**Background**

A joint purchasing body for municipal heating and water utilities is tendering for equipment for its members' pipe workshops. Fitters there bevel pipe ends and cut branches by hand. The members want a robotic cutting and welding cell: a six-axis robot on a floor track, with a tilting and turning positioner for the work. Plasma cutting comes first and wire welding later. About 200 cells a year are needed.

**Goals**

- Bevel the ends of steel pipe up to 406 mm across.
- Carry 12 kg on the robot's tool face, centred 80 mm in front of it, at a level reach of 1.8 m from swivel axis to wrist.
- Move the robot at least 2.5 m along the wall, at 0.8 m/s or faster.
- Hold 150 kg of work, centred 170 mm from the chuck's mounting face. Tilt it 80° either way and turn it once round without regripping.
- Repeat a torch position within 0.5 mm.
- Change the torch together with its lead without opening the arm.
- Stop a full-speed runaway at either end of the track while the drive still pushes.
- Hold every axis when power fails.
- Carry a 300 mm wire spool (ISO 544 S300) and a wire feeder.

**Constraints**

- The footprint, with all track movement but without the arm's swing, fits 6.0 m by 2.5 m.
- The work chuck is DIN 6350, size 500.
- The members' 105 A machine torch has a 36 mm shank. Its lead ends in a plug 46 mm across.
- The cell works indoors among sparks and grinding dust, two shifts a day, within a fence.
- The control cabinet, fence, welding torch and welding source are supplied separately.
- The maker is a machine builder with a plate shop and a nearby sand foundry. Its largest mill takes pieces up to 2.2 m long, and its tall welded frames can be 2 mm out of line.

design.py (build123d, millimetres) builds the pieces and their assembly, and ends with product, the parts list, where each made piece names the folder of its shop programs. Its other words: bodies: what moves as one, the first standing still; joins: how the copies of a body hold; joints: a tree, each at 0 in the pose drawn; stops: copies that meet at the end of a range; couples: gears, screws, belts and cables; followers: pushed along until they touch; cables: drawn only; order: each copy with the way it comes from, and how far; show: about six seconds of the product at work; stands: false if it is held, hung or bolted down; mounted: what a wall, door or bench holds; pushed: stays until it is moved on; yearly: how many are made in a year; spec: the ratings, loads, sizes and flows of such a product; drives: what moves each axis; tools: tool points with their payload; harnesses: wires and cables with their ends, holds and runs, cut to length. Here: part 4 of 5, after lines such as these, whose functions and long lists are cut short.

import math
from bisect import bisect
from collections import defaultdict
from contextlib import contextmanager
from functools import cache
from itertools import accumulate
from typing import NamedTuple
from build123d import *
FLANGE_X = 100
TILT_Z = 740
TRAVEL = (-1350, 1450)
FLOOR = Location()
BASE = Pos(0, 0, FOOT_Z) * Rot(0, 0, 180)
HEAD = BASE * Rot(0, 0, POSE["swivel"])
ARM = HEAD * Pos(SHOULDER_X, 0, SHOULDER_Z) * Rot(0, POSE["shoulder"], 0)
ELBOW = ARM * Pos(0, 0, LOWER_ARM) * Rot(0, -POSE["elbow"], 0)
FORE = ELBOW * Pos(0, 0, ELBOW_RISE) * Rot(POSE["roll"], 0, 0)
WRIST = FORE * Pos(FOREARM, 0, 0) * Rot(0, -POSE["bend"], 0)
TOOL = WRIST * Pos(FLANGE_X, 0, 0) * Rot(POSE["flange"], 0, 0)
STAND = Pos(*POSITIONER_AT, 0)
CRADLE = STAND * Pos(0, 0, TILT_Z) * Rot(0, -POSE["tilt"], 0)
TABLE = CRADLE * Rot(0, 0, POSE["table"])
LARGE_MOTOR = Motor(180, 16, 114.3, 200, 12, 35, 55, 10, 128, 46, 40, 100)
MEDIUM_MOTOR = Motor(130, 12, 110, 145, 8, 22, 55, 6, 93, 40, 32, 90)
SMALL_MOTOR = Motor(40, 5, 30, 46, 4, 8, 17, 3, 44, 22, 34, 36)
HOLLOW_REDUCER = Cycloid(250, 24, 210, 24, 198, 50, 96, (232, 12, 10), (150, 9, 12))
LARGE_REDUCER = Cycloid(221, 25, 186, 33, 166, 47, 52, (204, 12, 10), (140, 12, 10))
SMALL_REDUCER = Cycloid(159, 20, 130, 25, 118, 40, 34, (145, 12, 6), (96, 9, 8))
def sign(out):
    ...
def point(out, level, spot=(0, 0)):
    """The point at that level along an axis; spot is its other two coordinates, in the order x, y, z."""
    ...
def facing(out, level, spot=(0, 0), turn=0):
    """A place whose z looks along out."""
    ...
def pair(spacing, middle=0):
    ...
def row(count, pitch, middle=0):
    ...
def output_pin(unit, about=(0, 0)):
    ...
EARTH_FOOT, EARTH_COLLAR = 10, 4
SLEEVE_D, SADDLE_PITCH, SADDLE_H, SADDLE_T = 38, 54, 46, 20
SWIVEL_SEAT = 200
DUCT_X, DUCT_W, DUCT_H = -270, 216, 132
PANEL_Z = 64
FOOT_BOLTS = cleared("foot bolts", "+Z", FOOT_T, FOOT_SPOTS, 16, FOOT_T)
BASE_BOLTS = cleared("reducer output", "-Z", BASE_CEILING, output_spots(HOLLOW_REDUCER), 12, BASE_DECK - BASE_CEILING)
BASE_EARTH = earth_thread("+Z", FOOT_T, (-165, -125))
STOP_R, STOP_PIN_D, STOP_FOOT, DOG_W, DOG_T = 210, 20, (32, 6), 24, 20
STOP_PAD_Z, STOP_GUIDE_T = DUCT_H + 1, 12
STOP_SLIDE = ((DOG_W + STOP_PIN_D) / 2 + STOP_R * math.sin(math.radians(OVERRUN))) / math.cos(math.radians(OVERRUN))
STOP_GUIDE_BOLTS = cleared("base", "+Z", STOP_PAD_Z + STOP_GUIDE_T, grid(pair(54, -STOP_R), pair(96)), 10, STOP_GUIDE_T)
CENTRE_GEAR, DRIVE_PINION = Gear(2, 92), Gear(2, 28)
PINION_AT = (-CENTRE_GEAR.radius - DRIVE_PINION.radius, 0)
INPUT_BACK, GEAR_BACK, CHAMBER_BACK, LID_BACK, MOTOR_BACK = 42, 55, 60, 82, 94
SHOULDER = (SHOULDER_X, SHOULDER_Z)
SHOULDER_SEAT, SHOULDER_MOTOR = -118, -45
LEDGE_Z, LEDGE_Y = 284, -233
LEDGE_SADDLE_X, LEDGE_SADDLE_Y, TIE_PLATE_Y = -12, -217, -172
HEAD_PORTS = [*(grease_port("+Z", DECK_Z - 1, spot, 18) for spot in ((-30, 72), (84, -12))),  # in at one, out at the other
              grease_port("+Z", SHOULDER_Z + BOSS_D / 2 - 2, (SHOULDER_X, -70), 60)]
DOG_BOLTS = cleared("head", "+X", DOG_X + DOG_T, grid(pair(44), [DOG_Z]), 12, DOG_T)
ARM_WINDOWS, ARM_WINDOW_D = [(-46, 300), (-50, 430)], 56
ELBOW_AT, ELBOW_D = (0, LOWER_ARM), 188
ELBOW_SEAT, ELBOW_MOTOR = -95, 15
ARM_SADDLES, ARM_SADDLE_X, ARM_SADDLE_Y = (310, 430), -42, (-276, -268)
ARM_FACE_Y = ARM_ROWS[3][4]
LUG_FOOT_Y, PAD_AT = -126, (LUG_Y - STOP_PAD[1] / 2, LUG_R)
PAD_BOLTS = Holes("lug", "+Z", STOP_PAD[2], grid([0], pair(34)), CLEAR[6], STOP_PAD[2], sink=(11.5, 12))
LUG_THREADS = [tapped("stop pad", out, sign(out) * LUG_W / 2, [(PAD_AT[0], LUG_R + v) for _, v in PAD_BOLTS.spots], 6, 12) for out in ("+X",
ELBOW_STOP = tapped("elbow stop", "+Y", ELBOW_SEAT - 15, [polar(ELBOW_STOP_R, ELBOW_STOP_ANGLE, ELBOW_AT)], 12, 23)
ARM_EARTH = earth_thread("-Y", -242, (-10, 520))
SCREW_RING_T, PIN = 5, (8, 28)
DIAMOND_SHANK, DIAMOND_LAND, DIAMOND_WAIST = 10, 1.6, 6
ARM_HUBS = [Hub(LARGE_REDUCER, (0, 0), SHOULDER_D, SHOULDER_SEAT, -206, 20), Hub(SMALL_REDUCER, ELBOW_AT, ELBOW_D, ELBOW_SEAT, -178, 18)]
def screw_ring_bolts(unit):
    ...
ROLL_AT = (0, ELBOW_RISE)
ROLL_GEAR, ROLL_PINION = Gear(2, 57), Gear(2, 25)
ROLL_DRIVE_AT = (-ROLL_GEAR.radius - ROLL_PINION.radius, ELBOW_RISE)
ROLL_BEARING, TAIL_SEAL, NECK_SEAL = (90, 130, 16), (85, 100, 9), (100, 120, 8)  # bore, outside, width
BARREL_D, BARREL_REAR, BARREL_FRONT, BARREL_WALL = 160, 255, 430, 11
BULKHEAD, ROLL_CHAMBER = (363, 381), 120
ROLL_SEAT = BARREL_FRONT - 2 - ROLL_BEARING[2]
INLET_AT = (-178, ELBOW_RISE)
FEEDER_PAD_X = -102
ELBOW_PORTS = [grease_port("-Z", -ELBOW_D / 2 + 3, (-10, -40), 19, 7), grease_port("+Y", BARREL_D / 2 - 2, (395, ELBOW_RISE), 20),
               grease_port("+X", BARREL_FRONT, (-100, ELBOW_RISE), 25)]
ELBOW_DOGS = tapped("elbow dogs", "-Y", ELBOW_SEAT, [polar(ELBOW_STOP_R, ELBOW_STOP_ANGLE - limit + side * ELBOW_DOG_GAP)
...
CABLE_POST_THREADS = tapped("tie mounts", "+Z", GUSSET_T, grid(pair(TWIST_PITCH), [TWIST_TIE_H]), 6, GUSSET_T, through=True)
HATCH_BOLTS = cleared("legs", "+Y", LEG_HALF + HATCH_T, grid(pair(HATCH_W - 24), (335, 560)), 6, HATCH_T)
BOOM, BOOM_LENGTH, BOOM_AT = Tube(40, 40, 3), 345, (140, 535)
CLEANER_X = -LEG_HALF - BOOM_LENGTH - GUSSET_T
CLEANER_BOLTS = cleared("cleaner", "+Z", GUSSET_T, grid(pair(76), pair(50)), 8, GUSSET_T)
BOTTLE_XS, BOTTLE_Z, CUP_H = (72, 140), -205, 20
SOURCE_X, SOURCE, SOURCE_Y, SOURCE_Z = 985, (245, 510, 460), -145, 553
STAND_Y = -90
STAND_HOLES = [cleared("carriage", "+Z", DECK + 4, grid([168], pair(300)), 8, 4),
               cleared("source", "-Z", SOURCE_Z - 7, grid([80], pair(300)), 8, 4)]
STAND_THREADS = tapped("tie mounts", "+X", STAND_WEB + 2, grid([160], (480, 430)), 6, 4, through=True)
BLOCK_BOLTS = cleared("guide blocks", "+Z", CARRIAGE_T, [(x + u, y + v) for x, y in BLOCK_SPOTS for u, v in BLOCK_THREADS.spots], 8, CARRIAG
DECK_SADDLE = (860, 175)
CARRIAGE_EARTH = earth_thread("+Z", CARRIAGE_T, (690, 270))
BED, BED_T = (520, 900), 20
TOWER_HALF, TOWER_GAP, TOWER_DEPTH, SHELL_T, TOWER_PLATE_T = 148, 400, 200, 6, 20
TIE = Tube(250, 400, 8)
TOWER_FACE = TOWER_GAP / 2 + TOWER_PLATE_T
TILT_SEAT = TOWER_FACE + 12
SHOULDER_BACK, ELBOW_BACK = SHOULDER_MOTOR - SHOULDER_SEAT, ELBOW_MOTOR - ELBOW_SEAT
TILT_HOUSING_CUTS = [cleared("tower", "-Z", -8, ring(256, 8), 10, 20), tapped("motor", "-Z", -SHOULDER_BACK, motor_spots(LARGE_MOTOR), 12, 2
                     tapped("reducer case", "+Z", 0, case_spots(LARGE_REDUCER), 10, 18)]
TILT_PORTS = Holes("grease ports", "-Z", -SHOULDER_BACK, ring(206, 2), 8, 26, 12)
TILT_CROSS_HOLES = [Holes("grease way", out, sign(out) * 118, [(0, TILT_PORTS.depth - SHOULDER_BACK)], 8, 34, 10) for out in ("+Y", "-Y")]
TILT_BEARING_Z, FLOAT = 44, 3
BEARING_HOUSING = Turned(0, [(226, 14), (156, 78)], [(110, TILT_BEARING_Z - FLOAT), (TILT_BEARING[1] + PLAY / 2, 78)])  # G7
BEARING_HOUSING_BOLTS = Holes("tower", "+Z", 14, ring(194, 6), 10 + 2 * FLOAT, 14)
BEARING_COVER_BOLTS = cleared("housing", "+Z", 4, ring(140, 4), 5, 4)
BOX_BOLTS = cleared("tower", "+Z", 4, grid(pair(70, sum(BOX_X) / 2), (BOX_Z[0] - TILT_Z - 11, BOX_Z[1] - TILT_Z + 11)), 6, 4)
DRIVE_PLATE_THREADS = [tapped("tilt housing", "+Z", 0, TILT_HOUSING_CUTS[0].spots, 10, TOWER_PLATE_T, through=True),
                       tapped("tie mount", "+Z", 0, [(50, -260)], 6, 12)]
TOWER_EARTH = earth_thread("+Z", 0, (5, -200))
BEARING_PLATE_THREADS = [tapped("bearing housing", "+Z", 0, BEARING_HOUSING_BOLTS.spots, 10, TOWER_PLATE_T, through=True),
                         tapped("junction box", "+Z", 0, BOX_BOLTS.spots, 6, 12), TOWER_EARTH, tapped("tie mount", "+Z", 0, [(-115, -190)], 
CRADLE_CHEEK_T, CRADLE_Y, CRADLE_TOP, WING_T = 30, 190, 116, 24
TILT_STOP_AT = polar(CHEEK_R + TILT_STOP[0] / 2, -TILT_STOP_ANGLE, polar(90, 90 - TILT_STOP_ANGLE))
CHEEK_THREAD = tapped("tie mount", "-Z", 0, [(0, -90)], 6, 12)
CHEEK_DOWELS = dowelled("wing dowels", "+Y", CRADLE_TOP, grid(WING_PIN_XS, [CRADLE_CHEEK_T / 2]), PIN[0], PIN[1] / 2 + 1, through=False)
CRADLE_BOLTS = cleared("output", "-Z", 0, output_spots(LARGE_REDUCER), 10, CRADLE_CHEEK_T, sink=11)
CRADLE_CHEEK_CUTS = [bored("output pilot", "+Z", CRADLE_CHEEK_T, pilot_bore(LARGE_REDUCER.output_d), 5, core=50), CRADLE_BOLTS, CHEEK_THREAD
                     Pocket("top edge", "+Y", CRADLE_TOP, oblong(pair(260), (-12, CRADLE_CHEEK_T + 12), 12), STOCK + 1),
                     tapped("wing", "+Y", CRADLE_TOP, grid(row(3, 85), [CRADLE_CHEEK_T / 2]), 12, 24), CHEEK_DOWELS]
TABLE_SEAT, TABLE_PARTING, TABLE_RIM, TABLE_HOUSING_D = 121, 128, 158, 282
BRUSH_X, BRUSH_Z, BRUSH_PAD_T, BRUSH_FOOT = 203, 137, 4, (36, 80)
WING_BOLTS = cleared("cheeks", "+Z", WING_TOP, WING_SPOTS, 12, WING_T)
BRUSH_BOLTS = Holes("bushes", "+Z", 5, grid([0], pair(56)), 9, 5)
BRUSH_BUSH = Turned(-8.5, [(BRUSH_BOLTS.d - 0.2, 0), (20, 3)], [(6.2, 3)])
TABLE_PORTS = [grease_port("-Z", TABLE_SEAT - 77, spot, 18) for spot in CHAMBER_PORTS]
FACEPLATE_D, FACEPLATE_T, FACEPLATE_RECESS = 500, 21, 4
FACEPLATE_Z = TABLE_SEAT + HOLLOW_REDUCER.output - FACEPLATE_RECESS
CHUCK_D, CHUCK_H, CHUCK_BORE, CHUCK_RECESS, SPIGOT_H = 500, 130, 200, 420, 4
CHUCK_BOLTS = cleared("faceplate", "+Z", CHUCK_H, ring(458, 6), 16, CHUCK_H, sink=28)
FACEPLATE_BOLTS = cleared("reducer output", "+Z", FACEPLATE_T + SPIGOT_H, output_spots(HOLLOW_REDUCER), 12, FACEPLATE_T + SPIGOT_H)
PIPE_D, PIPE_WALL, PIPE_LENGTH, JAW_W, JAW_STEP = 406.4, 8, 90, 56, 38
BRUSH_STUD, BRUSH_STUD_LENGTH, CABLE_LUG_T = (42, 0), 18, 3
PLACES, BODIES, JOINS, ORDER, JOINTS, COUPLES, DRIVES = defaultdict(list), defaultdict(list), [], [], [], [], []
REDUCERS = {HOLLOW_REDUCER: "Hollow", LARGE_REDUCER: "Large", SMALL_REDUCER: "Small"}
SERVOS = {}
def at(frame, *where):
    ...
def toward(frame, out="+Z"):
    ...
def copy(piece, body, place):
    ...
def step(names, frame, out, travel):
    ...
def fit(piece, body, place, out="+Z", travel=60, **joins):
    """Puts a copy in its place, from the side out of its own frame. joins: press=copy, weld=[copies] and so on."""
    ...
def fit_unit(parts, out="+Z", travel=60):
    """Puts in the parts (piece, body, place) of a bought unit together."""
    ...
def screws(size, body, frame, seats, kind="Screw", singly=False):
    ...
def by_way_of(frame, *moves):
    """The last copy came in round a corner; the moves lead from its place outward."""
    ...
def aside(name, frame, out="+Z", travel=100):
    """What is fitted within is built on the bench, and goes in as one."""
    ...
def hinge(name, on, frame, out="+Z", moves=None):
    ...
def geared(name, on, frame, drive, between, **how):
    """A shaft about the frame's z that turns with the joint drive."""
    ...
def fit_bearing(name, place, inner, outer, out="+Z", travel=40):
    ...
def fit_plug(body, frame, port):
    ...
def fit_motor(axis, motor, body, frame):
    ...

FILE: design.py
def fit_pinion(piece, blank, washer, body, place):
    """A keyed pinion, drawn against its shaft's shoulder by an end washer."""
    pinion = fit(piece, body, place)
    fit(washer, body, place * Pos(0, 0, blank.end))
    screws("M6x16", body, place, [Pos(0, 0, blank.end + WASHER_T)])
    return pinion


def fit_reducer(unit, case, carrier, gear):
    """case and carrier are each a body and a frame; gear is the input's piece, body and frame."""
    size = REDUCERS[unit]
    _, output, given = fit_unit([(f"{size} reducer case", *case), (f"{size} reducer carrier", *carrier), gear])
    fit(f"{size} reducer O-ring", *case, "-Z", unit.back)
    return [given, output]


def fit_solid_drive(axis, unit, motor, back, case, carrier, ratio, sockets, sizes, pinned=False):
    """A motor that drives a cycloidal reducer directly, from the other side of their housing. pinned: a pin in the carrier clocks the link."""
    body, joint = case
    turned = joint * Rot(0, 0, sockets)
    with aside(f"{axis} reducer", joint, travel=back + 10):
        gearing = fit_reducer(unit, case, carrier, (f"{REDUCERS[unit]} reducer input gear", f"{axis} rotor", turned))
        if pinned:
            link, output = carrier
            pin = output * facing("+Z", unit.output - DIAMOND_SHANK, *output_pin(unit), 90)
            fit("Diamond pin", link, pin, travel=DIAMOND_SHANK + 2, press=gearing[1])
    screws(sizes[0], body, joint, case_bolts(unit))
    fit_motor(axis, motor, body, turned * Pos(0, 0, -back))
    screws(sizes[1], body, turned * Pos(0, 0, -back), motor_bolts(motor))
    geared(f"{axis} rotor", body, joint, axis, gearing, ratio=ratio, unit=True)


def fit_hollow_drive(axis, housing, case, carrier):
    """A motor beside the axis, a spur stage, and a hollow cycloidal reducer with a tube for the cables."""
    body, joint = case
    motor, meshed = joint * Pos(*PINION_AT, -MOTOR_BACK), joint * Rot(0, 0, 180 / CENTRE_GEAR.teeth)
    fit("Tube seal", body, joint * facing("-Z", -CHAMBER_BACK), "-Z", 110, press=housing)
    with aside(f"{axis} reducer", joint, travel=110):
        gearing = fit_reducer(HOLLOW_REDUCER, case, carrier, ("Hollow reducer input sleeve", f"{axis} input", meshed))
        gear = fit("Centre gear", f"{axis} input", meshed, "-Z")
        screws("M5x16", f"{axis} input", meshed, CENTRE_BOLTS)
    screws("M10x40", body, joint, case_bolts(HOLLOW_REDUCER))
    fit("Cable tube", *carrier, travel=140)
    screws("M4x12", *carrier, TUBE_BOLTS)
    with aside(f"{axis} motor", motor, "-Z", 80):
        fit_motor(axis, MEDIUM_MOTOR, body, motor)
        pinion = fit_pinion("Drive pinion", PINION_BLANK, "Small end washer", f"{axis} rotor", motor * Pos(0, 0, MEDIUM_MOTOR.spigot + 1))
    screws("M8x25", body, motor, motor_bolts(MEDIUM_MOTOR))
    geared(f"{axis} input", body, joint, axis, gearing, ratio=-36.75, unit=True)
    geared(f"{axis} rotor", body, motor, f"{axis} input", [pinion, gear], ratio=-CENTRE_GEAR.teeth / DRIVE_PINION.teeth)


def fit_pulley(body, place):
    pulley, size = fit("Small pulley", body, place, travel=20), SMALL_PULLEY
    fit("Set screw M4x12", body, place * facing("-X", -size.bore / 2 - 12, size.thread().spots[0]), travel=round(size.radius))
    return pulley


def fit_belt(piece):
    # The endless belt goes on together with its pulleys, and the motor plate is then slid to tension it
    ORDER.append({"put": [belt := copy(piece, "forearm", FORE)], "in_place": "wound"})
    return belt


def fit_saddle(piece, d, names, body, place, along):
    """names: the holds in its arch and in its second eye."""
    saddle = fit(piece, body, place)
    screws("M6x30", body, place, SADDLE_BOLTS)
    for hold, (x, z) in zip(names, ((0, SLEEVE_D / 2), saddle_eye(d))):
        HOLDS[hold] = {"by": saddle, "at": at(place, x, 0, z), "along": toward(place, along)}


def fit_twin_saddle(name, *where):
    fit_saddle("Twin saddle", LEAD_D, (name, f"lead at {name}"), *where)


def fit_floor_saddle(name, body, z, spot, along):
    fit_saddle("Saddle", SERVICE_D, (name, f"service at {name}"), body, facing("+Z", z, spot, 90), along)


def fit_tie_mount(name, body, place, bundle, *moves):
    HOLDS[name] = {"tie": fit("Tie mount", body, place, travel=8), "at": at(place, 0, 0, TIE_MOUNT_H + bundle / 2), "along": toward(place, "+X")}
    if moves:
        by_way_of(*moves)
    screws("M6x12", body, place, TIE_MOUNT_BOLT, "Button screw")  # the low head stays under the tie's slot


def fit_dowels(piece, body, frame, holes, depth, into):
    for seat in holes.seats():
        fit(piece, body, frame * seat * Pos(0, 0, -depth), travel=depth + 2, press=into)


def fit_buffer(name, place):
    fit_unit([("Track buffer", "floor", place), ("Buffer rod", name, place)], travel=BUFFER_LENGTH)
    screws("M8x25", "floor", place, BUFFER_BOLTS)
    JOINTS.append({"name": name, "type": "slide", "on": "floor", "moves": name, "at": at(place, 0, 0, 0), "axis": toward(place, "-Z"),
                   "range": [0, BUFFER_STROKE]})


def fit_earth(name, body, place):
    """The earth wire's ring lies between the stud's collar and its nut, and the wire leaves along x."""
    EARTHS[name] = fit("Earth stud", body, place, travel=10), place
    fit("Earth nut", body, place * Pos(0, 0, EARTH_COLLAR + 1), travel=14)


HOLDS, EARTHS = {}, {}
HALF_TURNS = [Rot(0, 0, 0), Rot(0, 0, 180)]
TRACK_DRIVE = facing("-Z", DECK, DRIVE_AT)
CLEANER = Pos(CLEANER_X, *BOOM_AT)
PLASMA = Pos(SOURCE_X, SOURCE_Y, SOURCE_Z)
PANEL = BASE * facing("-X", DUCT_X, (0, PANEL_Z), 180)
TOOL_FACE = TOOL * facing("+X", 0)
CHEEK_GUIDE = FORE * GUIDE_THREAD.seats()[0] * Rot(0, 0, 180)
COUPLING = ELBOW * facing("-X", FEEDER_PAD_X - FEEDER_T, POST_AT)
BARREL_CLIP = ELBOW * BARREL_CLIP_THREAD.seats()[0]
NEAR_TOWER, FAR_TOWER = STAND * facing("-Y", -TOWER_FACE, (0, TILT_Z)), STAND * facing("+Y", TOWER_FACE, (0, TILT_Z), 180)
SPOOL = HEAD * facing("+Y", SPOOL_Y + SPOOL_CASE_H, SPOOL_AT, -125)
WIRE_OUTLET = SPOOL * facing("+X", SPOOL_OUTLET.level - 2.3, SPOOL_OUTLET.spots[0])
BRUSH = CRADLE * Pos(BRUSH_X, 0, BRUSH_Z)


def build_track():
    seats, sleepers = [], []
    for x, length, count in BED_PARTS:
        beam, seat, strip = ("Track beam", "Rail seat", "Rail strip") if length == MIDDLE_LENGTH else ("End beam", "End seat", "End strip")
        with aside(f"bed at {x:g}", FLOOR, "+X", FISHPLATE[0]):
            sleepers += step([copy("Sleeper", "floor", Pos(u, 0, 0)) for u in row(count, (length - SLEEPER[0] - BED_GAP) / (count - 1), x)], FLOOR, "+Z", 60)
            for side in (Pos(x, 0, 0) * turn for turn in HALF_TURNS):
                welded = [*sleepers[-count:], fit(beam, "floor", side * Pos(0, BEAM_Y, BEAM_Z), travel=240, weld=sleepers[-count:])]
                seats.append(fit(seat, "floor", side * Pos(0, RAIL_SEAT_Y, STRIP_Z - RAIL_SEAT.height / 2), travel=240, weld=welded))
                fit(strip, "floor", side * Pos(0, STRIP_Y, STRIP_Z), travel=160, weld=seats[-1])
        if x <= TRACK_MIDDLE:
            for out in ("-Y", "+Y"):
                inside = sign(out) * (BEAM_Y + BEAM.width / 2 - BEAM.wall - FISHPLATE_T)
                fit("Fishplate", "floor", facing(out, inside, (x + length / 2, FISHPLATE_Z)), "+X")
    for place in PLACES["Fishplate"]:
        screws("M10x20", "floor", place * Pos(0, 0, BEAM.wall), FISHPLATE_THREADS, "Button screw")
    for x, turn, sleeper, seat in zip(POST_XS, (-90, 90), (sleepers[0], sleepers[-1]), (seats[1], seats[-1])):
        fit("Stop post", "floor", Pos(x, STOP_Y_TRACK, STOP_POST_Z) * Rot(0, 0, turn), travel=240, weld=[sleeper, seat])
    fit("Chain trough", "floor", FLOOR, travel=240, weld=sleepers[3:])  # on site, once the bed is in line
    fit_earth("track", "floor", PLACES["Sleeper"][0] * SLEEPER_EARTH.seats()[0] * Rot(0, 0, 90))
    screws("M16x30", "floor", Pos(0, 0, 30 - SLEEPER_T), [place * seat for place in PLACES["Sleeper"] for seat in JACK_THREADS.seats()], "Set screw")
    for y in pair(2 * RAIL_Y):
        rail = Pos(RAIL_X, y, RAIL_Z)
        fit("Rail", "floor", rail, travel=140)
        screws("M8x30", "floor", rail, RAIL_BOLTS)
    for x, y in BLOCK_SPOTS:
        fit("Guide block", "carriage", Pos(x, y, RAIL_Z), "-X" if x < 0 else "+X", 0.6 * RAIL_LENGTH)
    rack = Pos(RACK_X, RACK_PITCH_Y, RAIL_Z)
    fit("Rack", "floor", rack, travel=140)
    screws("M8x30", "floor", rack, RACK_BOLTS)
    fit_dowels("Pin", "floor", rack, RACK_DOWELS, RACK_H + PIN[1] / 2, "Rack-1")
    JOINTS.append({"name": "track", "type": "slide", "on": "floor", "moves": "carriage", "at": [0, 0, CARRIAGE_Z], "axis": [1, 0, 0], "range": list(TRAVEL)})

def build_carriage():
    deck, motor = Pos(0, 0, CARRIAGE_Z), TRACK_DRIVE * Pos(0, 0, -TRACK_GEARBOX_BACK)
    fit("Carriage", "carriage", deck)
    screws("M8x25", "carriage", deck, BLOCK_BOLTS)
    for k, stop_post in enumerate(PLACES["Stop post"], 1):
        fit_buffer(f"buffer {k}", stop_post * BUFFER_HOLE.seats()[0])
    with aside("track drive", TRACK_DRIVE, "-Z", 120):
        _, output, coupling = fit_unit([("Track gearbox case", "carriage", TRACK_DRIVE), ("Track gearbox output", "track pinion", TRACK_DRIVE),
                                        ("Track gearbox coupling", "track rotor", motor)])
        pinion = fit_pinion("Track pinion", TRACK_PINION_BLANK, "Large end washer", "track pinion", TRACK_DRIVE * Pos(0, 0, TRACK_SHOULDER))
    screws("M10x30", "carriage", TRACK_DRIVE, TRACK_GEARBOX_BOLTS)
    fit_motor("track", MEDIUM_MOTOR, "carriage", motor)
    screws("M8x25", "carriage", motor, motor_bolts(MEDIUM_MOTOR))
    geared("track pinion", "carriage", TRACK_DRIVE, "track", [pinion, "Rack-1"], ratio=-math.degrees(1 / TRACK_PINION.radius))
    geared("track rotor", "carriage", motor, "track pinion", [coupling, output], ratio=10, unit=True)

    with aside("pedestal", FLOOR):
        foot = fit("Pedestal foot", "carriage", Pos(0, 0, PEDESTAL_Z))
        fit("Cable post", "carriage", post := facing("+Y", -CABLE_POST_Y - GUSSET_T, (0, LEG_Z[0]), 180), "+Y", weld=foot)
        legs = [fit("Pedestal leg", "carriage", turn, weld=foot) for turn in HALF_TURNS]
        for turn, leg in zip(HALF_TURNS, legs):
            for y in pair(2 * GUSSET_Y, GUSSET_T / 2):
                fit("Gusset", "carriage", turn * facing("-Y", y, (LEG_HALF, LEG_Z[0])), "+X", 160, weld=[foot, leg])
        top = fit("Pedestal top", "carriage", Pos(0, 0, LEG_Z[1]), weld=legs)
        boom = fit("Cleaner boom", "carriage", Pos(-LEG_HALF - BOOM_LENGTH / 2, *BOOM_AT), "-X", weld=legs[1])
        fit("Boom plate", "carriage", CLEANER * facing("+X", 0), "-Z", weld=boom)
    screws("M16x35", "carriage", Pos(0, 0, PEDESTAL_Z), PEDESTAL_BOLTS)
    fit_dowels("Foot dowel", "carriage", Pos(0, 0, LEG_Z[1]), PEDESTAL_TOP_CUTS[2], PEDESTAL_TOP_CUTS[2].depth, top)
    for name, seat, bundle in zip(("lead at post", "post"), CABLE_POST_THREADS.seats(), (LEAD_D, TRUNK_D)):
        fit_tie_mount(name, "carriage", post * seat * Rot(0, 0, 90), bundle)
    for name, turn, (far, near) in zip(("leg", "second leg"), HALF_TURNS, (LEG_THREADS, LEG_THREADS[::-1])):
        fit_tie_mount(name, "carriage", turn * far.seats()[0], 14)
        screws("M6x8", "carriage", turn, near, "Button screw")
    cleaner = fit("Torch cleaner", "carriage", CLEANER, "-X", 200)
    screws("M8x20", "carriage", CLEANER * facing("+X", 0), CLEANER_BOLTS)
    for x in BOTTLE_XS:
        fit("Bottle", "carriage", CLEANER * Pos(x, 0, BOTTLE_Z), rests=cleaner)
        by_way_of(FLOOR, ("+Z", CUP_H + 1), ("-Y", 90))

    fit("Chain bracket", "carriage", FLOOR)
    screws("M8x20", "carriage", FLOOR, CHAIN_BRACKET_BOLTS)
    fit("Energy chain", "carriage", FLOOR, travel=70)
    for body, z, bolts in zip(("floor", "carriage"), (CHAIN_LOW, CHAIN_HIGH), CHAIN_BOLTS):
        screws("M6x10", body, FLOOR, bolts, "Button screw")
        fit_floor_saddle(f"chain on {body}", body, z, (CHAIN_SADDLE_X, CHAIN_SADDLE_Y), "-Y")
    fit_floor_saddle("deck", "carriage", DECK, DECK_SADDLE, "+Y")
    stands = [Pos(SOURCE_X, STAND_Y, 0) * turn for turn in HALF_TURNS]
    with aside("plasma source", FLOOR):
        fit_unit([("Source cover", "carriage", PLASMA), ("Source front", "carriage", PLASMA), ("Source back", "carriage", PLASMA * HALF_TURNS[1])])
        fit("Source tray", "carriage", FLOOR, "-Z", 80)
        for stand in stands:
            fit("Source stand", "carriage", stand, "-Z")
            screws("M8x20", "carriage", stand, STAND_HOLES[1])
    for stand in stands:
        screws("M8x20", "carriage", stand, STAND_HOLES[0])
    for name, seat, bundle in zip(("lead at stand", "work at stand"), STAND_THREADS.seats(), (LEAD_D, 12)):
        fit_tie_mount(name, "carriage", stands[1] * seat * HALF_TURNS[1], bundle)
    for piece, out in (("Near guard", "-Y"), ("Far cover", "+Y")):
        for x in GUARD_XS:
            fit(piece, "floor", Pos(x, 0, 0), out, 170)
            screws("M6x10", "floor", Pos(x, 0, 0), GUARD_BOLTS[out], "Button screw")


def build_base():
    swivel, pin = facing("-Z", SWIVEL_SEAT), BASE * Pos(-STOP_R, 0, STOP_PAD_Z)
    hinge("swivel", "carriage", BASE * Pos(0, 0, SWIVEL_SEAT), moves="head")
    with aside("base and head", BASE):
        head = fit("Turning head", "head", HEAD)
        fit_hollow_drive("swivel", head, ("head", HEAD * swivel), ("carriage", BASE * swivel))
        for _, port in HEAD_PORTS:
            fit_plug("head", HEAD, port)
        fit("Tube bush", "carriage", BASE * swivel * Pos(0, 0, CABLE_TUBE.end), press="Cable tube-2")
        fit("Swivel dog", "head", HEAD, "+X")
        screws("M12x35", "head", HEAD, DOG_BOLTS)
        with aside("base", BASE, "-Z"):
            fit("Base", "carriage", BASE)
            fit("Stop pin", "stop pin", pin)
            fit("Stop guide", "carriage", BASE)
            screws("M10x25", "carriage", BASE, STOP_GUIDE_BOLTS)
        screws("M12x40", "carriage", BASE, BASE_BOLTS)
    screws("M16x40", "carriage", BASE, FOOT_BOLTS, singly=True)
    JOINTS.append({"name": "stop pin", "type": "slide", "on": "carriage", "moves": "stop pin", "at": at(pin, 0, 0, 0), "axis": toward(pin, "+Y"),
                   "range": list(pair(2 * STOP_SLIDE))})


def fit_hub(hub, size):
    """The lower arm's end sits on its reducer's pilot and pin, and is screwed to it through a steel ring."""
    kind, seat = REDUCERS[hub.unit], ARM * facing("-Y", hub.dish, hub.about)
    fit(f"{kind} screw ring", "lower arm", seat)
    screws(size, "lower arm", seat, screw_ring_bolts(hub.unit))


def build_lower_arm():
    hinge("shoulder", "head", ARM * Pos(0, SHOULDER_SEAT, 0), "+Y", "lower arm")
    fit_solid_drive("shoulder", LARGE_REDUCER, LARGE_MOTOR, SHOULDER_BACK, ("head", HEAD * facing("-Y", SHOULDER_SEAT, SHOULDER)),
                    ("lower arm", ARM * facing("-Y", SHOULDER_SEAT)), -121, 180, ("M10x40", "M12x35"), pinned=True)
    with aside("lower arm", ARM, "-Y"):
        fit("Lower arm", "lower arm", ARM)
        for holes in LUG_THREADS:
            fit("Arm buffer", "lower arm", pad := ARM * facing(holes.out, holes.level, PAD_AT))
            screws("M6x12", "lower arm", pad, PAD_BOLTS, "Button screw")
        for spot in ARM_WINDOWS:
            fit("Window plug", "lower arm", ARM * facing("+Y", ARM_FACE_Y, spot), press="Lower arm-1")
        screws("M12x20", "lower arm", ARM, ELBOW_STOP)
        for hub in ARM_HUBS:
            fit_plug("lower arm", ARM, hub.port())
    fit_hub(ARM_HUBS[0], "M10x45")


def build_upper_arm():
    drive, shaft = ELBOW * facing("+X", BULKHEAD[0], ROLL_DRIVE_AT, 180), FORE * facing("+X", ROLL_SEAT, turn=90)
    motor, meshed = drive * Pos(0, 0, -GEARHEAD_BACK), drive * Rot(0, 0, (180 - 90 * ROLL_GEAR.teeth) / ROLL_PINION.teeth)
    retainer = ELBOW * facing("+X", BARREL_FRONT, ROLL_AT)
    hinge("elbow", "lower arm", ELBOW * Pos(0, ELBOW_SEAT, 0), "-Y", "upper arm")
    hinge("roll", "upper arm", shaft, moves="forearm")
    with aside("elbow", ELBOW, "+Y"):
        housing = fit("Elbow housing", "upper arm", ELBOW)
        fit_solid_drive("elbow", SMALL_REDUCER, MEDIUM_MOTOR, ELBOW_BACK, ("upper arm", ELBOW * facing("-Y", ELBOW_SEAT)),
                        ("lower arm", ARM * facing("-Y", ELBOW_SEAT, ELBOW_AT)), -126, 90, ("M6x35", "M8x25"), pinned=True)
        fit("Tail seal", "upper arm", ELBOW * facing("-X", BULKHEAD[1], ROLL_AT), "-Z", press=housing)
        for _, port in ELBOW_PORTS:
            fit_plug("upper arm", ELBOW, port)
        screws("M12x20", "upper arm", ELBOW, ELBOW_DOGS)
    fit_hub(ARM_HUBS[1], "M8x40")
    with aside("forearm", shaft, travel=70):
        fit("Roll shaft", "forearm", shaft)
        fit_bearing("Roll bearing", shaft, "forearm", "upper arm")
        with aside("roll retainer", retainer, travel=30):
            fit("Neck seal", "upper arm", retainer * Pos(0, 0, RETAINER.end - NECK_SEAL[2]), press=fit("Roll retainer", "upper arm", retainer))
        fit("Seal sleeve", "forearm", shaft)
        fit("Forearm", "forearm", FORE, "+X")
        fit("Counter gear", "forearm", shaft, "-Z")
        step([copy("Gear spring", "forearm", shaft * place * facing("+Y", -SPRING_FITTED / 2)) for place in SPRING_PLACES], shaft, "-Z", 10)
        gear = fit("Roll gear", "forearm", shaft, "-Z")
        screws("M6x90", "forearm", shaft, ROLL_BOLTS)
        fit_tie_mount("bay", "forearm", FORE * facing("-Y", WEB_Y - 8, BAY_THREAD.spots[0]), WRIST_LEADS_D, FORE, ("-Y", 10), ("+Z", 40), ("+Y", 70))
    screws("M5x16", "upper arm", retainer, RETAINER_BOLTS, singly=True)
    with aside("roll drive", drive, "-Z", 170):
        _, output, coupling = fit_unit([("Roll gearhead case", "upper arm", drive), ("Roll gearhead output", "roll pinion", meshed),
                                        ("Roll gearhead coupling", "roll rotor", motor)])
        pinion = fit("Roll pinion", "roll pinion", meshed * Pos(0, 0, GEARHEAD_FACE))
        screws("M4x20", "roll pinion", meshed * Pos(0, 0, GEARHEAD_FACE), ROLL_PINION_BOLTS)
        fit_motor("roll", SMALL_MOTOR, "upper arm", motor)
        screws("M4x12", "upper arm", motor, motor_bolts(SMALL_MOTOR))
    screws("M5x16", "upper arm", drive, GEARHEAD_BOLTS)
    geared("roll pinion", "upper arm", drive, "roll", [pinion, gear], ratio=-ROLL_GEAR.teeth / ROLL_PINION.teeth)
    geared("roll rotor", "upper arm", motor, "roll pinion", [coupling, output], ratio=28, unit=True)


PLATE_SEATS = [Pos(*spot, PLATE_T) for spot in PLATE_SPOTS]


def fit_wrist_motor(axis, out, reducer, turn):
    """A motor on its sliding plate, and the pulleys for the belt to the reducer in the same cheek."""
    motor = FORE * facing(out, sign(out) * WEB_Y, WRIST_MOTORS[out], turn)
    driven = fit_pulley(f"{axis} input", reducer)
    with aside(f"{axis} motor", motor, travel=130):
        fit("Motor plate", "forearm", motor * facing("-Z", PLATE_T))
        fit_motor(axis, SMALL_MOTOR, "forearm", motor)
        screws("M4x10", "forearm", motor, motor_bolts(SMALL_MOTOR))
        driver = fit_pulley(f"{axis} rotor", motor)
    screws("M4x10", "forearm", motor, PLATE_SEATS, "Button screw")
    return motor, [driver, driven]


def build_bend():
    reducer, output = FORE * facing("-Y", -WEB_Y, BEND_AT), WRIST * facing("-Y", -WEB_Y)
    hinge("bend", "forearm", WRIST, "-Y", "wrist")
    with aside("wrist body", WRIST, "+X", 120):
        wrist = fit("Wrist body", "wrist", WRIST)
        fit_dowels("Nose pin", "wrist", WRIST, EAR_DOWEL, NOSE_PIN[1] / 2, wrist)
    with aside("bend reducer", reducer, travel=60):
        _, flexspline, generator = fit_unit([("Circular spline", "forearm", reducer), ("Flexspline", "wrist", output),
                                             ("Wave generator", "bend input", reducer)])
    screws("M4x10", "forearm", reducer, BEND_BOLTS, "Button screw")
    fit("Ear plate", "wrist", seat := WRIST * facing("+Y", EAR_SEAT_Y), travel=40)
    screws("M5x20", "wrist", seat, EAR_PLATE_BOLTS)
    fit("Ear cap", "wrist", WRIST * EAR_SEAT.seats()[0], travel=25, press=wrist)
    fit("Sealing cap", "wrist", WRIST * facing("+Y", PINION_FLOOR), press=wrist)
    fit("Bell mouth", "wrist", WRIST, "-X", 80)
    screws("M4x10", "wrist", WRIST, BELL_BOLTS, "Button screw")
    motor, pulleys = fit_wrist_motor("bend", "-Y", reducer, 0)
    geared("bend input", "forearm", reducer, "bend", [generator, flexspline], ratio=-80, unit=True)
    geared("bend rotor", "forearm", motor, "bend input", pulleys, belt=fit_belt("Bend belt"))


def build_flange():
    reducer, apex = FORE * facing("+Y", WEB_Y, BEND_AT), WRIST * facing("+Y", 0, turn=180 / BEVEL_PINION - 90)
    output, spindle, cap = apex * Pos(0, 0, WEB_Y), TOOL * facing("+X", -FLANGE_X), WRIST * facing("+X", WRIST_FRONT)
    hinge("flange", "wrist", cap, moves="tool")
    with aside("flange reducer", reducer, travel=60):
        _, flexspline, generator = fit_unit([("Flange circular spline", "forearm", reducer), ("Flange flexspline", "bevel shaft", output),
                                             ("Flange wave generator", "flange input", reducer)])
        inner, _ = fit_bearing("Ear bearing", output * Pos(0, 0, BEND_FACE), "bevel shaft", "wrist", "-Z")
        JOINS.append([inner, flexspline, "glue"])  # anaerobic retaining compound
        fit("Pinion shim", "bevel shaft", apex * Pos(0, 0, PINION_WEB[1]), "-Z")
        with aside("bevel pinion", apex, "-Z", 60):
            pinion = fit("Bevel pinion", "bevel shaft", apex)
            fit_dowels("Nose pin", "bevel shaft", apex, PINION_HOLES[1], PINION_WEB[1] - PINION_WEB[0], pinion)
        screws("M5x16", "bevel shaft", apex, PINION_HOLES[0])
    screws("M4x10", "forearm", reducer, BEND_BOLTS, "Button screw")
    fit("Mouth seal", "wrist", WRIST * facing("-X", CHAMBER_FLOOR), "-Z", 80, press="Wrist body-1")
    with aside("tool flange", spindle, travel=80):
        fit("Tool flange", "tool", spindle)
        fit_bearing("Flange bearing", spindle * Pos(0, 0, MESH_SPACER.end), "tool", "wrist", "-Z", 80)
        fit("Mesh spacer", "tool", spindle, "-Z")
        wheel = fit("Bevel ring", "tool", spindle, "-Z")
        screws("M3x12", "tool", spindle, RING_BOLTS)
    with aside("wrist cap", cap, travel=30):
        fit("Flange seal", "wrist", cap * Pos(0, 0, CAP_T - FLANGE_SEAL[2]), press=fit("Wrist cap", "wrist", cap))
    screws("M4x12", "wrist", cap, CAP_CUTS[1])
    for port in WRIST_PORTS:
        screws("M8x8", "wrist", WRIST, port, "Set screw")
    motor, pulleys = fit_wrist_motor("flange", "+Y", reducer, 180)
    DRIVES[-1]["with"] = "bend"  # the bevel pinion lies on the bend axis
    geared("bevel shaft", "wrist", reducer, "flange", [pinion, wheel], ratio=-BEVEL_RING / BEVEL_PINION)
    geared("flange input", "forearm", reducer, "bevel shaft", [generator, flexspline], ratio=-30, unit=True)
    geared("flange rotor", "forearm", motor, "flange input", pulleys, belt=fit_belt("Flange belt"))


def build_covers():
    plate = HEAD * Pos(LEDGE_SADDLE_X, TIE_PLATE_Y, LEDGE_Z)
    fit("Tie plate", "head", plate, travel=20)
    screws("M6x12", "head", plate, TIE_PLATE_BOLTS)
    # The arm's harness is laid now; all that closes round it follows.
    fit("Passage tube", "forearm", FORE * facing("+X", LINER_X[0]), "-Z", LINER_X[1] - BARREL_REAR + 5)
    fit("Set screw M6x20", "forearm", FORE * facing("+Y", LINER_D / 2 + 20, LINER_THREAD.spots[0]))
    clip = FORE * facing("+X", BULKHEAD[0] - 8, turn=90)
    HOLDS["roll"] = {"by": fit("Tube clip", "forearm", clip, "-Z", 170, clamp="Passage tube-1"), "at": at(clip, TUBE_CLIP_EYE, 0, 0), "along": toward(clip)}
    fit("Dust ring", "forearm", FORE * facing("+X", LINER_X[1] - DUST_RING_W), press="Forearm-1")
    fit("Outlet grommet", "upper arm", ELBOW * facing("+Y", ELBOW_MOTOR, OUTLET_AT), travel=20, press="Elbow housing-1")
    fit("Tube cap", "head", HEAD * Pos(0, 0, SWIVEL_SEAT + LID_BACK), travel=12, press="Turning head-1")
    for turn in HALF_TURNS:
        fit("Pedestal hatch", "carriage", turn, "+Y", 40)
        screws("M6x10", "carriage", turn, HATCH_BOLTS, "Button screw")
    fit_earth("arm", "lower arm", ARM * ARM_EARTH.seats()[0] * Rot(0, 0, -90))
    with aside("connector panel", PANEL, travel=160):
        fit("Connector plate", "carriage", PANEL)
        fit("Main socket", "carriage", PANEL * Pos(*MAIN_SOCKET_AT, PANEL_T))
        screws("M4x8", "carriage", PANEL * Pos(*MAIN_SOCKET_AT, PANEL_T), MAIN_SOCKET_BOLTS)
        for piece, port in zip(("User socket", "Air coupling"), PANEL_THREADS[1:]):
            fit(piece, "carriage", PANEL * port.seats()[0])
        fit("Lead grommet", "carriage", PANEL * Pos(*LEAD_HOLE_AT, PANEL_T), press="Connector plate-1")
        board = PANEL * facing("-Z", -STANDOFF, BOARD_AT)
        step([copy("Standoff", "carriage", board * Pos(*spot, -STANDOFF)) for spot in BOARD_SPOTS], board, "+Z", 10)
        fit("Battery board", "carriage", board)
        screws("M3x6", "carriage", board, [Pos(*spot, BOARD_T) for spot in BOARD_SPOTS])
        fit_earth("panel", "carriage", PANEL * facing("-Z", 0, PANEL_THREADS[5].spots[0], 180))
        fit("Tie bracket", "carriage", PANEL, "-Z")
        screws("M4x6", "carriage", PANEL, TIE_BRACKET_BOLTS)
    screws("M5x16", "carriage", PANEL, PANEL_BOLTS)
    fit_twin_saddle("ledge", "head", HEAD * facing("+Z", LEDGE_Z, (LEDGE_SADDLE_X, LEDGE_SADDLE_Y), 180), "+Y")
    for name, y, z in zip(("arm low", "arm high"), ARM_SADDLE_Y, ARM_SADDLES):
        fit_twin_saddle(name, "lower arm", ARM * facing("-Y", y, (ARM_SADDLE_X, z), 180), "-Y")
    with aside("elbow cover", ELBOW):
        fit("Elbow cover", "upper arm", ELBOW)
        for piece, port in zip(("User socket", "Air coupling"), HOOD_PORTS):
            fit(piece, "upper arm", ELBOW * port.seats()[0])
    by_way_of(ELBOW, ("-X", BARREL_REAR - LINER_X[0] + 5), ("+Y", 60))
    screws("M4x12", "upper arm", ELBOW, HOOD_BOLTS)
    fit("Mouth seal", "upper arm", ELBOW * facing("+X", LINER_X[0] + 4, ROLL_AT), "-Z", 20, press="Elbow cover-1")
    fit("Inlet grommet", "upper arm", ELBOW * facing("-X", HOOD_BACK - INLET_LENGTH, INLET_AT), travel=20, press="Elbow cover-1")
    fit("Inlet filler", "upper arm", ELBOW, "-Y")
    screws("M4x12", "upper arm", ELBOW, FILLER_BOLT)
    for piece, out in (("Left cheek cover", "+Y"), ("Right cheek cover", "-Y")):
        fit(piece, "forearm", FORE, out)
        screws("M4x10", "forearm", FORE, cheek_bolts(out), "Button screw")


def build_torch():
    fit("Dowel", "tool", TOOL_FACE * Pos(*TOOL_PIN[0], -6), press="Tool flange-1")
    fit("Insulating disc", "tool", TOOL_FACE)
    fit("Torch mount", "tool", TOOL_FACE)
    fit("Insulating ring", "tool", TOOL_FACE, travel=TORCH_MOUNT.end)
    step([copy("Insulating bush", "tool", TOOL_FACE * Pos(*spot, INSULATOR.end)) for spot in TOOL_SPOTS], TOOL_FACE, "+Z", TORCH_MOUNT.end)
    fit("Pressure ring", "tool", TOOL_FACE, travel=TORCH_MOUNT.end)
    screws("M4x25", "tool", TOOL_FACE, MOUNT_BOLTS)
    with aside("torch", TOOL_FACE, travel=80):
        torch, *_ = fit_unit([(f"Torch {part}", "tool", TOOL_FACE) for part in ("body", "ring", "nozzle")])
        for turn in HALF_TURNS:
            fit("Torch holder", "tool", TOOL_FACE * turn, "-X", clamp=torch)
        for turn in HALF_TURNS:
            screws("M6x30", "tool", TOOL_FACE * turn, [facing("-X", CLAMP_SEAT_X, CLAMP_SPOTS[0])])
    screws("M4x30", "tool", TOOL_FACE, HOLDER_BOLTS._replace(spots=HOLDER_SPOTS))
    fit("Feeder bracket", "upper arm", ELBOW, "-X")
    screws("M8x20", "upper arm", ELBOW, FEEDER_BRACKET_CUTS[0])
    fit("Wire feeder", "upper arm", ELBOW, "-X")
    screws("M6x12", "upper arm", ELBOW, FEEDER_BOLTS)
    fit("Lead coupling", "upper arm", COUPLING)
    screws("M4x10", "upper arm", COUPLING, COUPLING_BOLTS)
    fit("Lead guide", "forearm", CHEEK_GUIDE)
    screws("M6x10", "forearm", CHEEK_GUIDE, [Pos(0, 0, 4)], "Button screw")
    HOLDS["lead at barrel"] = {"by": fit("Lead clip", "upper arm", BARREL_CLIP), "at": at(BARREL_CLIP, 0, CLIP_REACH, LEAD_D / 2 + 2),
                               "along": toward(BARREL_CLIP, "+X")}
    screws("M6x8", "upper arm", BARREL_CLIP, [Pos(0, 0, 2)], "Button screw")

def build_spool():
    with aside("spool tray", HEAD, "+Y", 200):
        fit("Spool tray", "head", HEAD)
        fit("Tray rim", "head", HEAD, "+Y")
        screws("M6x10", "head", HEAD, [on_rim(along, RIM_T) for along in RIM_SCREWS], "Button screw", singly=True)
    screws("M10x30", "head", HEAD, TRAY_HOLES[0], singly=True)
    with aside("spool holder", HEAD):
        fit("Spool post", "head", HEAD)
        fit("Spool case", "head", SPOOL * facing("-Z", 0, turn=180), "-Z")
        spindle, drum = fit_unit([("Hub spindle", "head", SPOOL), ("Hub drum", "spool", SPOOL)], travel=80)
        screws("M12x25", "head", HEAD, SPOOL_POST_HOLES[1])
    screws("M10x20", "head", HEAD, SPOOL_POST_HOLES[0], singly=True)
    fit("Wire spool", "spool", SPOOL, travel=130)
    fit("Hub nut", "spool", SPOOL)
    fit("Spool case", "head", SPOOL)
    by_way_of(HEAD, ("+Y", 55), ("+Z", 25), ("+Y", 40))
    fit("Spool washer", "head", SPOOL * Pos(0, 0, SPOOL_CASE_H))
    screws("M12x25", "head", SPOOL, [Pos(0, 0, SPOOL_CASE_H + WASHER_T)])
    fit("Conduit fitting", "head", WIRE_OUTLET, travel=10, press="Spool case-2")
    hinge("spool", "head", SPOOL)
    JOINTS[-1]["holds_by"] = [spindle, drum]


def fit_cradle_cheek(place):
    cheek = fit("Cradle cheek", "cradle", place)
    for piece, seat in zip(("Pin", "Diamond pin"), CHEEK_DOWELS.seats()):
        fit(piece, "cradle", place * seat * Pos(0, 0, -PIN[1] / 2), travel=PIN[1] / 2 + 2, press=cheek)


def build_positioner():
    tilt = facing("-Y", TILT_SEAT)
    drive, inside = STAND * Pos(0, 0, TILT_Z) * tilt, CRADLE_Y - CRADLE_CHEEK_T
    far, near, table = CRADLE * facing("+Y", inside, turn=180), CRADLE * facing("-Y", -inside), facing("+Z", TABLE_SEAT)
    hinge("tilt", "floor", CRADLE, "-Y", "cradle")
    hinge("table", "cradle", CRADLE * table)
    bed = fit("Positioner bed", "floor", STAND)
    tie = fit("Tower tie", "floor", STAND * Pos(0, 0, BED_T + TIE.height / 2), weld=bed)
    for piece, tower, y in (("Drive plate", FAR_TOWER, 1), ("Bearing plate", NEAR_TOWER, -1)):
        plate = fit(piece, "floor", tower, travel=260, weld=[bed, tie])
        for turn in HALF_TURNS:
            fit("Tower shell", "floor", STAND * Pos(0, y * (TOWER_GAP + TOWER_DEPTH) / 2, 0) * turn, "+X", 270, weld=[bed, plate])
        for x in pair(2 * TILT_STOP_AT[0]):
            fit("Tilt stop", "floor", tower * facing("-Z", -TOWER_PLATE_T, (x, TILT_STOP_AT[1])), weld=plate)
    fit_earth("positioner", "floor", NEAR_TOWER * TOWER_EARTH.seats()[0] * Rot(0, 0, -90))
    with aside("tilt drive", drive, "-Z", 220):
        fit("Tilt housing", "floor", drive)
        fit_solid_drive("tilt", LARGE_REDUCER, LARGE_MOTOR, SHOULDER_BACK, ("floor", drive), ("cradle", CRADLE * tilt), 121, -90, ("M10x40", "M12x35"))
        fit("Sealing cap", "cradle", CRADLE * tilt * facing("-Z", LARGE_REDUCER.output - SEALING_CAP_H), "-Z", press="Large reducer carrier-1")
        fit_plug("floor", drive, TILT_PORTS)
        for hole in TILT_CROSS_HOLES:
            screws("M8x8", "floor", drive, hole, "Set screw")
    screws("M10x35", "floor", drive, TILT_HOUSING_CUTS[0])
    with aside("far cheek", far, "-Z", 60):
        fit_cradle_cheek(far)
    screws("M10x30", "cradle", far, CRADLE_BOLTS, singly=True)
    with aside("near cheek", near, "-Z", 130):
        fit_cradle_cheek(near)
        trunnion = fit("Tilt trunnion", "cradle", near * Pos(0, 0, CRADLE_CHEEK_CUTS[0].level))
        screws("M10x25", "cradle", near, CRADLE_BOLTS.seats()[::2])
    with aside("table drive", CRADLE, travel=320):
        fit_hollow_drive("table", fit("Table housing", "cradle", CRADLE), ("cradle", CRADLE * table), ("table", TABLE * table))
        for _, port in TABLE_PORTS:
            fit_plug("cradle", CRADLE, port)
        fit("Brush pad", "cradle", BRUSH * Pos(0, 0, -BRUSH_PAD_T))
        fit_unit([("Brush holder", "cradle", BRUSH), ("Brush", "cradle", BRUSH)])
        for piece, z in (("Brush bush", 0), ("Brush washer", BRUSH_BUSH.end)):
            step([copy(piece, "cradle", BRUSH * seat * Pos(0, 0, z)) for seat in BRUSH_BOLTS.seats()], BRUSH, "+Z", 40)
        screws("M6x25", "cradle", BRUSH * Pos(0, 0, BRUSH_BUSH.end + WASHER_T), BRUSH_BOLTS)
    screws("M12x45", "cradle", CRADLE, WING_BOLTS)
    fit("Bearing housing", "floor", NEAR_TOWER, travel=200)
    inner, _ = fit_bearing("Tilt bearing", NEAR_TOWER * Pos(0, 0, TILT_BEARING_Z), "cradle", "floor", travel=150)
    JOINS.append([inner, trunnion, "press"])
    step([copy("Housing washer", "floor", NEAR_TOWER * seat) for seat in BEARING_HOUSING_BOLTS.seats()], NEAR_TOWER, "+Z", 200)
    screws("M10x35", "floor", NEAR_TOWER * Pos(0, 0, WASHER_T), BEARING_HOUSING_BOLTS)
    fit("Bearing cover", "floor", cover := NEAR_TOWER * Pos(0, 0, BEARING_HOUSING.end))
    screws("M5x16", "floor", cover, BEARING_COVER_BOLTS)
    for name, body, frame, hole in (("cradle", "cradle", near, CHEEK_THREAD), ("far tower", "floor", FAR_TOWER, DRIVE_PLATE_THREADS[-1]),
                                    ("near tower", "floor", NEAR_TOWER, BEARING_PLATE_THREADS[-1])):
        fit_tie_mount(name, body, frame * hole.seats()[0] * Rot(0, 0, -90 * sign(hole.out)), 18)
    faceplate = TABLE * Pos(0, 0, FACEPLATE_Z)
    chuck = faceplate * Pos(0, 0, FACEPLATE_T)
    fit("Faceplate", "table", faceplate)
    screws("M12x40", "table", faceplate, FACEPLATE_BOLTS)
    fit_unit([("Chuck body", "table", chuck), *(("Chuck jaw", "table", chuck * Rot(0, 0, angle)) for angle in (0, 120, 240))])
    screws("M16x120", "table", chuck, CHUCK_BOLTS)
    fit("Pipe ring", "table", chuck * Pos(0, 0, CHUCK_H + JAW_STEP))
    fit("Junction box", "floor", NEAR_TOWER, travel=200)
    screws("M6x12", "floor", NEAR_TOWER, BOX_BOLTS)


def build_bonds():
    fit_earth("carriage", "carriage", Pos(0, 0, CARRIAGE_Z) * CARRIAGE_EARTH.seats()[0])
    fit_earth("base", "carriage", BASE * BASE_EARTH.seats()[0] * HALF_TURNS[1])
    fit("Brush nut", "cradle", BRUSH * facing("-Z", -CABLE_LUG_T, BRUSH_STUD), travel=BRUSH_STUD_LENGTH)


for build in (build_track, build_positioner, build_carriage, build_base, build_lower_arm, build_upper_arm, build_bend, build_flange, build_covers,
              build_torch, build_spool, build_bonds):
    build()

# ================================================================ wiring
# The controller stands in a cabinet of its own. Its rails, all through the chain's two harnesses or the junction box:
#   200 V three-phase, one servo amplifier for each motor: shoulder and tilt 17 A (0.71 N m/A, 40 A at the peak), swivel, elbow, track and table
#   13 A (0.64 N m/A, 36 A), the three wrist axes 1.2 A (roll 4 A, bend 2.1, flange 3); at an axis's full speed no motor makes more than 185 V
#   24 V, one output for each brake: 0.5 A at most; the stop button opens the contactors of servos and plasma source and lets all brakes fall in
#   5 V, 0.15 A for each encoder, with its serial pair, in a screened cable; the 3.6 V cell on the battery board keeps their counts
#   400 V three-phase, 28 A behind a 32 A breaker for the plasma source; its 105 A and its air go out by the torch lead. The current comes back
#   by pipe, chuck, faceplate, brush and work cable, which goes on over the floor from the positioner's open end to the track's
#   24 V, an output that starts the arc (by contact, without high frequency), an input for arc transfer, and the arc's voltage divided by 50
#   24 V, two outputs for the torch cleaner's valves and an input for its vice; air at 6 bar for source, cleaner and the arm's air line
#   earth wires of their own to track, positioner, carriage and base, and from the main socket to its plate and the lower arm
# Seventeen signal wires and an air line are the user's, from the cabinet to the elbow cover. They serve the wire feeder, which is unplugged
# while the plasma torch is fitted. The cell works within a fence whose gate is in the stop circuit.
AMPS = {LARGE_MOTOR: 17, MEDIUM_MOTOR: 13, SMALL_MOTOR: 1.2}
GAUGE = {LARGE_MOTOR: "AWG12", MEDIUM_MOTOR: "AWG14", SMALL_MOTOR: "AWG22"}
MOTOR_CABLE = {"track": (4, 13), "tilt": (4, 13), "table": (2.5, 11)}  # mm2, diameter
MAIN_PLUG, POWER_CONTACTS = "heavy-duty 74", {"amps": 40, "mm2": 6}  # its last two contacts are the frame's earth
POWER = {"U": "red", "V": "white", "W": "blue", "PE": "green-yellow", "BRAKE+": "brown", "BRAKE-": "black"}
SIGNAL = {"5V": "red", "0V": "black", "DATA+": "blue", "DATA-": "white", "BAT+": "orange", "BAT-": "grey"}
ARM_AXES = ("swivel", "shoulder", "elbow", "roll", "bend", "flange")
USER_WIRES = 17


def end(on, by, frame, where, out, **ways):
    return {"on": on, "by": by, "at": at(frame, *where), "out": toward(frame, out), **{word: toward(frame, way) for word, way in ways.items()}}


def open_end(body, frame, where, out):
    return {"by": "open", "body": body, "at": at(frame, *where), "out": toward(frame, out)}


def motor_ends(axis, **angled):
    motor, frame, copies = SERVOS[axis]
    plugs = ("M23 6", "M12 8") if motor.square > 60 else ("Micro-Fit 2x3", "JST GH 6")
    return {f"{axis} {kind}": {**end(on, plug, frame, (mouth, 0, z), "+X", row="+Z" if angled else "+Y", **angled), "keyed": "coding pins and labels"}
            for kind, on, plug, (_, z, mouth) in zip(("power", "encoder"), copies, plugs, motor.sockets())}


def amps(axis, net):
    return {"PE": 0, "BRAKE+": 0.5, "BRAKE-": 0.5}.get(net, AMPS[SERVOS[axis][0]])


def power_wires(axis, source, first):
    return [[f"{axis} {net}", f"{source}.{first + pin}", f"{axis} power.{pin}",
             f"{'AWG24' if 'BRAKE' in net else GAUGE[SERVOS[axis][0]]} {colour} PTFE flex", amps(axis, net)]
            for pin, (net, colour) in enumerate(POWER.items(), 1)]


def power_cable(axis, source, first=0):
    mm2, d = MOTOR_CABLE[axis]
    return {"kind": f"6x{mm2} screened robot cable", "d": d, "from": source, "to": f"{axis} power",
            "cores": [[f"{axis} {net}", str(first + pin), str(pin), colour + " 0.5 mm2" * ("BRAKE" in net), amps(axis, net)]
                      for pin, (net, colour) in enumerate(POWER.items(), 1)]}


def control_cable(kind, d, to, first, nets):
    return {"kind": kind, "d": d, "from": "cabinet", "to": to,
            "cores": [[net, str(first + pin), str(pin), colour, 0.3] for pin, (net, colour) in enumerate(zip(nets, SIGNAL.values()), 1)]}


def hose(source, to):
    return {"kind": "PU hose 8x5", "d": 8, "from": source, "to": to}


def earth_ends(*names):
    return {f"{name} earth": {**end(EARTHS[name][0], "ring M6", EARTHS[name][1], (0, 0, EARTH_COLLAR), "+X", row="+Z"), "after": EARTHS[name][0]}
            for name in names}


def encoder_cable(axis, source, first=0):
    return {"kind": "6x0.14 screened robot cable", "d": 4.8, "from": source, "to": f"{axis} encoder",
            "cores": [[net if "BAT" in net else f"{axis} {net}", str(first + pin), str(pin), colour, 0.15 * (pin < 3)]
                      for pin, (net, colour) in enumerate(SIGNAL.items(), 1)]}


def holds(*names):
    return {name: HOLDS[name] for name in names}


def led(frame, *points):
    return [at(frame, *point) for point in points]


def covered(cover, *via):
    return {"via": list(via), "cover": cover}


def done_after(step_of, entries):
    return {name: {**entry, "after": step_of} for name, entry in entries.items()}


CONDUIT = "conduit 28"
TURN_BACK = led(HEAD, (-18, -118, 308), (-32, -100, 350))
PAST_SWIVEL_MOTOR = TURN_BACK + led(HEAD, (-38, -20, 365), (-38, 70, 390), (-70, 100, 470))
THROUGH_CAP = [led(HEAD, *((x, 0, SWIVEL_SEAT + LID_BACK + z) for z in (-25, 5))) for x in pair(-TWIST_PITCH)]
OVER_LINER = led(FORE, (677, 25, 32), (675, -15, 35), (615, -28, 32), (589, -20, 48))
USER_AT, AIR_AT = (port.spots[0] for port in PANEL_THREADS[1:3])
ARM_HARNESS = {
    "name": "Arm", "after": "Tie plate-1",
    "ends": {"main": {**end("Connector plate-1", MAIN_PLUG, PANEL, (*MAIN_SOCKET_AT, PANEL_T + MAIN_SOCKET_BACK), "-Z"), "drawn": "Main socket-1",
                      **POWER_CONTACTS}, **earth_ends("panel", "arm"),
             "user in": {**end("Connector plate-1", "M23 17", PANEL, (*USER_AT, PANEL_T - FITTING_BACK), "-Z"), "drawn": "User socket-1"},
             "user out": {**end("Elbow cover-1", "M23 17", ELBOW, (HOOD_BACK + FITTING_BACK, *HOOD_PORTS[0].spots[0]), "+X"), "drawn": "User socket-2",
                          "fitted_in_place": True},
             **done_after("Tie bracket-1", {"air in": end("Air coupling-1", "fitting", PANEL, (*AIR_AT, PANEL_T - FITTING_BACK), "-Z"),
                                            "battery": {"board": "Battery board-1", "ref": "J1"}}),
             "air out": end("Air coupling-2", "fitting", ELBOW, (HOOD_BACK + FITTING_BACK, *HOOD_PORTS[1].spots[0]), "+X"),
             **motor_ends("swivel", exit="+Y"), **motor_ends("shoulder"),
             **{name: {**plug, "fitted_in_place": True} for name, plug in motor_ends("elbow", exit="-Y").items()},
             **{name: plug for axis in ARM_AXES[3:] for name, plug in done_after(SERVOS[axis][2][1], motor_ends(axis)).items()}},
    "holds": {"base": {"tie": "Tie bracket-1", "at": at(PANEL, 0, -7, -135), "along": toward(PANEL, "-Z"), "after": "Tie bracket-1"},
              "head": {"tie": "Tie plate-1", "at": at(HEAD, LEDGE_SADDLE_X, -92, LEDGE_Z + 15), "along": toward(HEAD, "-Y")},
              "inlet": {"by": "Inlet grommet-1", "at": at(ELBOW, HOOD_BACK - 4, *INLET_AT), "along": toward(ELBOW, "+X")},
              "outlet": {"by": "Outlet grommet-1", "at": at(ELBOW, *point("+Y", ELBOW_MOTOR - 3, OUTLET_AT)), "along": toward(ELBOW, "+Y")},
              **holds("post", "ledge", "arm low", "arm high", "roll"), **done_after(HOLDS["bay"]["tie"], holds("bay"))},
    "runs": [["main", 140, "base"], ["user in", 155, "base"], ["air in", 160, "base"], ["battery", 140, at(PANEL, -8, -12, -90), "base"],
             ["main", 90, "panel earth"], ["arm high", 100, "arm earth"],
             covered("sleeve", "base", 670, *led(BASE, (-75, -5, 20), (-45, -70, -130), (5, -125, -310), (10, -65, -380)), "post",
                     725, at(BASE, 12, 5, 120), *THROUGH_CAP[0], at(HEAD, 0, -30, 335), "head"),
             covered("sleeve", "head", 205, *TURN_BACK, "swivel power"), ["head", 222, *TURN_BACK, "swivel encoder"],
             covered("sleeve", "head", 450, *PAST_SWIVEL_MOTOR, "shoulder power"), ["head", 480, *PAST_SWIVEL_MOTOR, "shoulder encoder"],
             covered("sleeve", "head", 128, "ledge"),
             covered(CONDUIT, "ledge", 650, *led(HEAD, (-40, -300, 400), (-40, -285, 600)), "arm low"),
             covered(CONDUIT, "arm low", 122, "arm high"),
             covered("sleeve", "arm high", 965, *led(ARM, (-60, -235, 720)), *led(ELBOW, (20, -195, 160)), "inlet"),
             covered("sleeve", "inlet", 470, *led(ELBOW, (270, -140, 170), (315, -70, 155), (305, -35, 120), (250, -40, 60), (185, -45, 35)), "outlet"),
             covered("sleeve", "outlet", 235, "elbow power"), ["outlet", 245, "elbow encoder"],
             ["inlet", 105, "roll power"], ["inlet", 95, "roll encoder"], ["inlet", 70, "user out"],
             ["inlet", 240, *led(ELBOW, (285, -110, 165)), "air out"],
             covered("sleeve", "inlet", 375, *led(ELBOW, (250, -140, 232), (255, -60, 240), (280, -5, 243)), "roll",
                     295, *led(FORE, (400, 0, 33), (480, 0, 33), (560, 22, 31)), "bay"),
             covered("sleeve", "bay", 215, *led(FORE, (720, 42, 25), (775, 25, 45)), "bend power"),
             ["bay", 215, *led(FORE, (720, 45, 30), (770, 40, 50)), "bend encoder"],
             covered("sleeve", "bay", 250, *OVER_LINER, "flange power"), ["bay", 255, *OVER_LINER, "flange encoder"]],
    "wires": [*(wire for k, axis in enumerate(ARM_AXES) for wire in power_wires(axis, "main", 12 * k)),
              *([net, f"battery.{2 * k + pin}", f"main.{12 * k + 10 + pin}", f"AWG26 {SIGNAL[net]}", 0.001]
                for k in range(len(ARM_AXES)) for pin, net in enumerate(("BAT+", "BAT-"), 1)),
              *([f"USER{pin}", f"user in.{pin}", f"user out.{pin}", "AWG24 grey PTFE flex", 0.3] for pin in range(1, USER_WIRES + 1)),
              *(["PE", f"main.{pin}", f"{name} earth.1", "AWG12 green-yellow PTFE flex"] for pin, name in enumerate(("panel", "arm"), 73))],
    "cables": [*(encoder_cable(axis, "main", 12 * k + 6) for k, axis in enumerate(ARM_AXES)), hose("air in", "air out")],
}
SOURCE_SOCKETS_Y = 25 - SOURCE[1] / 2
IN_CHAIN = {"via": ["cabinet", round(2 * (CHAIN_BEND - CHAIN_SADDLE_X) + SADDLE_T + math.pi * CHAIN_R), "chain on carriage"], "chain": True,
            "in": "Energy chain-1"}
FLOOR_HARNESS = {
    "name": "Floor",
    "ends": {"cabinet": open_end("floor", PLACES["Saddle"][0], (0, SADDLE_T, SLEEVE_D / 2), "-Y"),
             "robot": {**end("Main socket-1", MAIN_PLUG, PANEL, (*MAIN_SOCKET_AT, PANEL_T + MAIN_SOCKET_H), "+Z", row="+X"), **POWER_CONTACTS},
             "mains": end("Source back-1", "lead", PLASMA, (-60, SOURCE[1] / 2, 230), "+Y"),
             "work": end("Source front-1", "lead", PLASMA, (-10, SOURCE_SOCKETS_Y, 215), "-Y"), "track power": motor_ends("track")["track power"]},
    "holds": holds("chain on carriage", "deck", "work at stand"),
    "runs": [IN_CHAIN, covered("ties", "chain on carriage", 555, [1130, 160, 350], "deck"),
             ["deck", 800, [660, 90, 420], [520, 45, 670], "robot"], ["deck", 340, [720, 185, 330], "track power"],
             ["deck", 570, [770, 120, 260], [810, -100, 410], "work at stand", 590, [900, -440, 500], [970, -470, 700], "work"],
             ["deck", 830, [750, 220, 380], [880, 240, 700], "mains"]],
    "wires": [["WORK", "cabinet.11", "work.1", "50 mm2 black silicone flex", 105]],
    "cables": [{"kind": "robot cable, ready-made", "d": 20, "from": "cabinet", "to": "robot", "amps": AMPS[LARGE_MOTOR]}, power_cable("track", "cabinet"),
               {"kind": "4x10 chain cable", "d": 17, "from": "cabinet", "to": "mains",
                "cores": [[net, str(6 + pin), str(pin), colour, 28 * (net != "PE")]
                          for pin, (net, colour) in enumerate((("L1", "brown"), ("L2", "black"), ("L3", "grey"), ("PE", "green-yellow")), 1)]}],
}
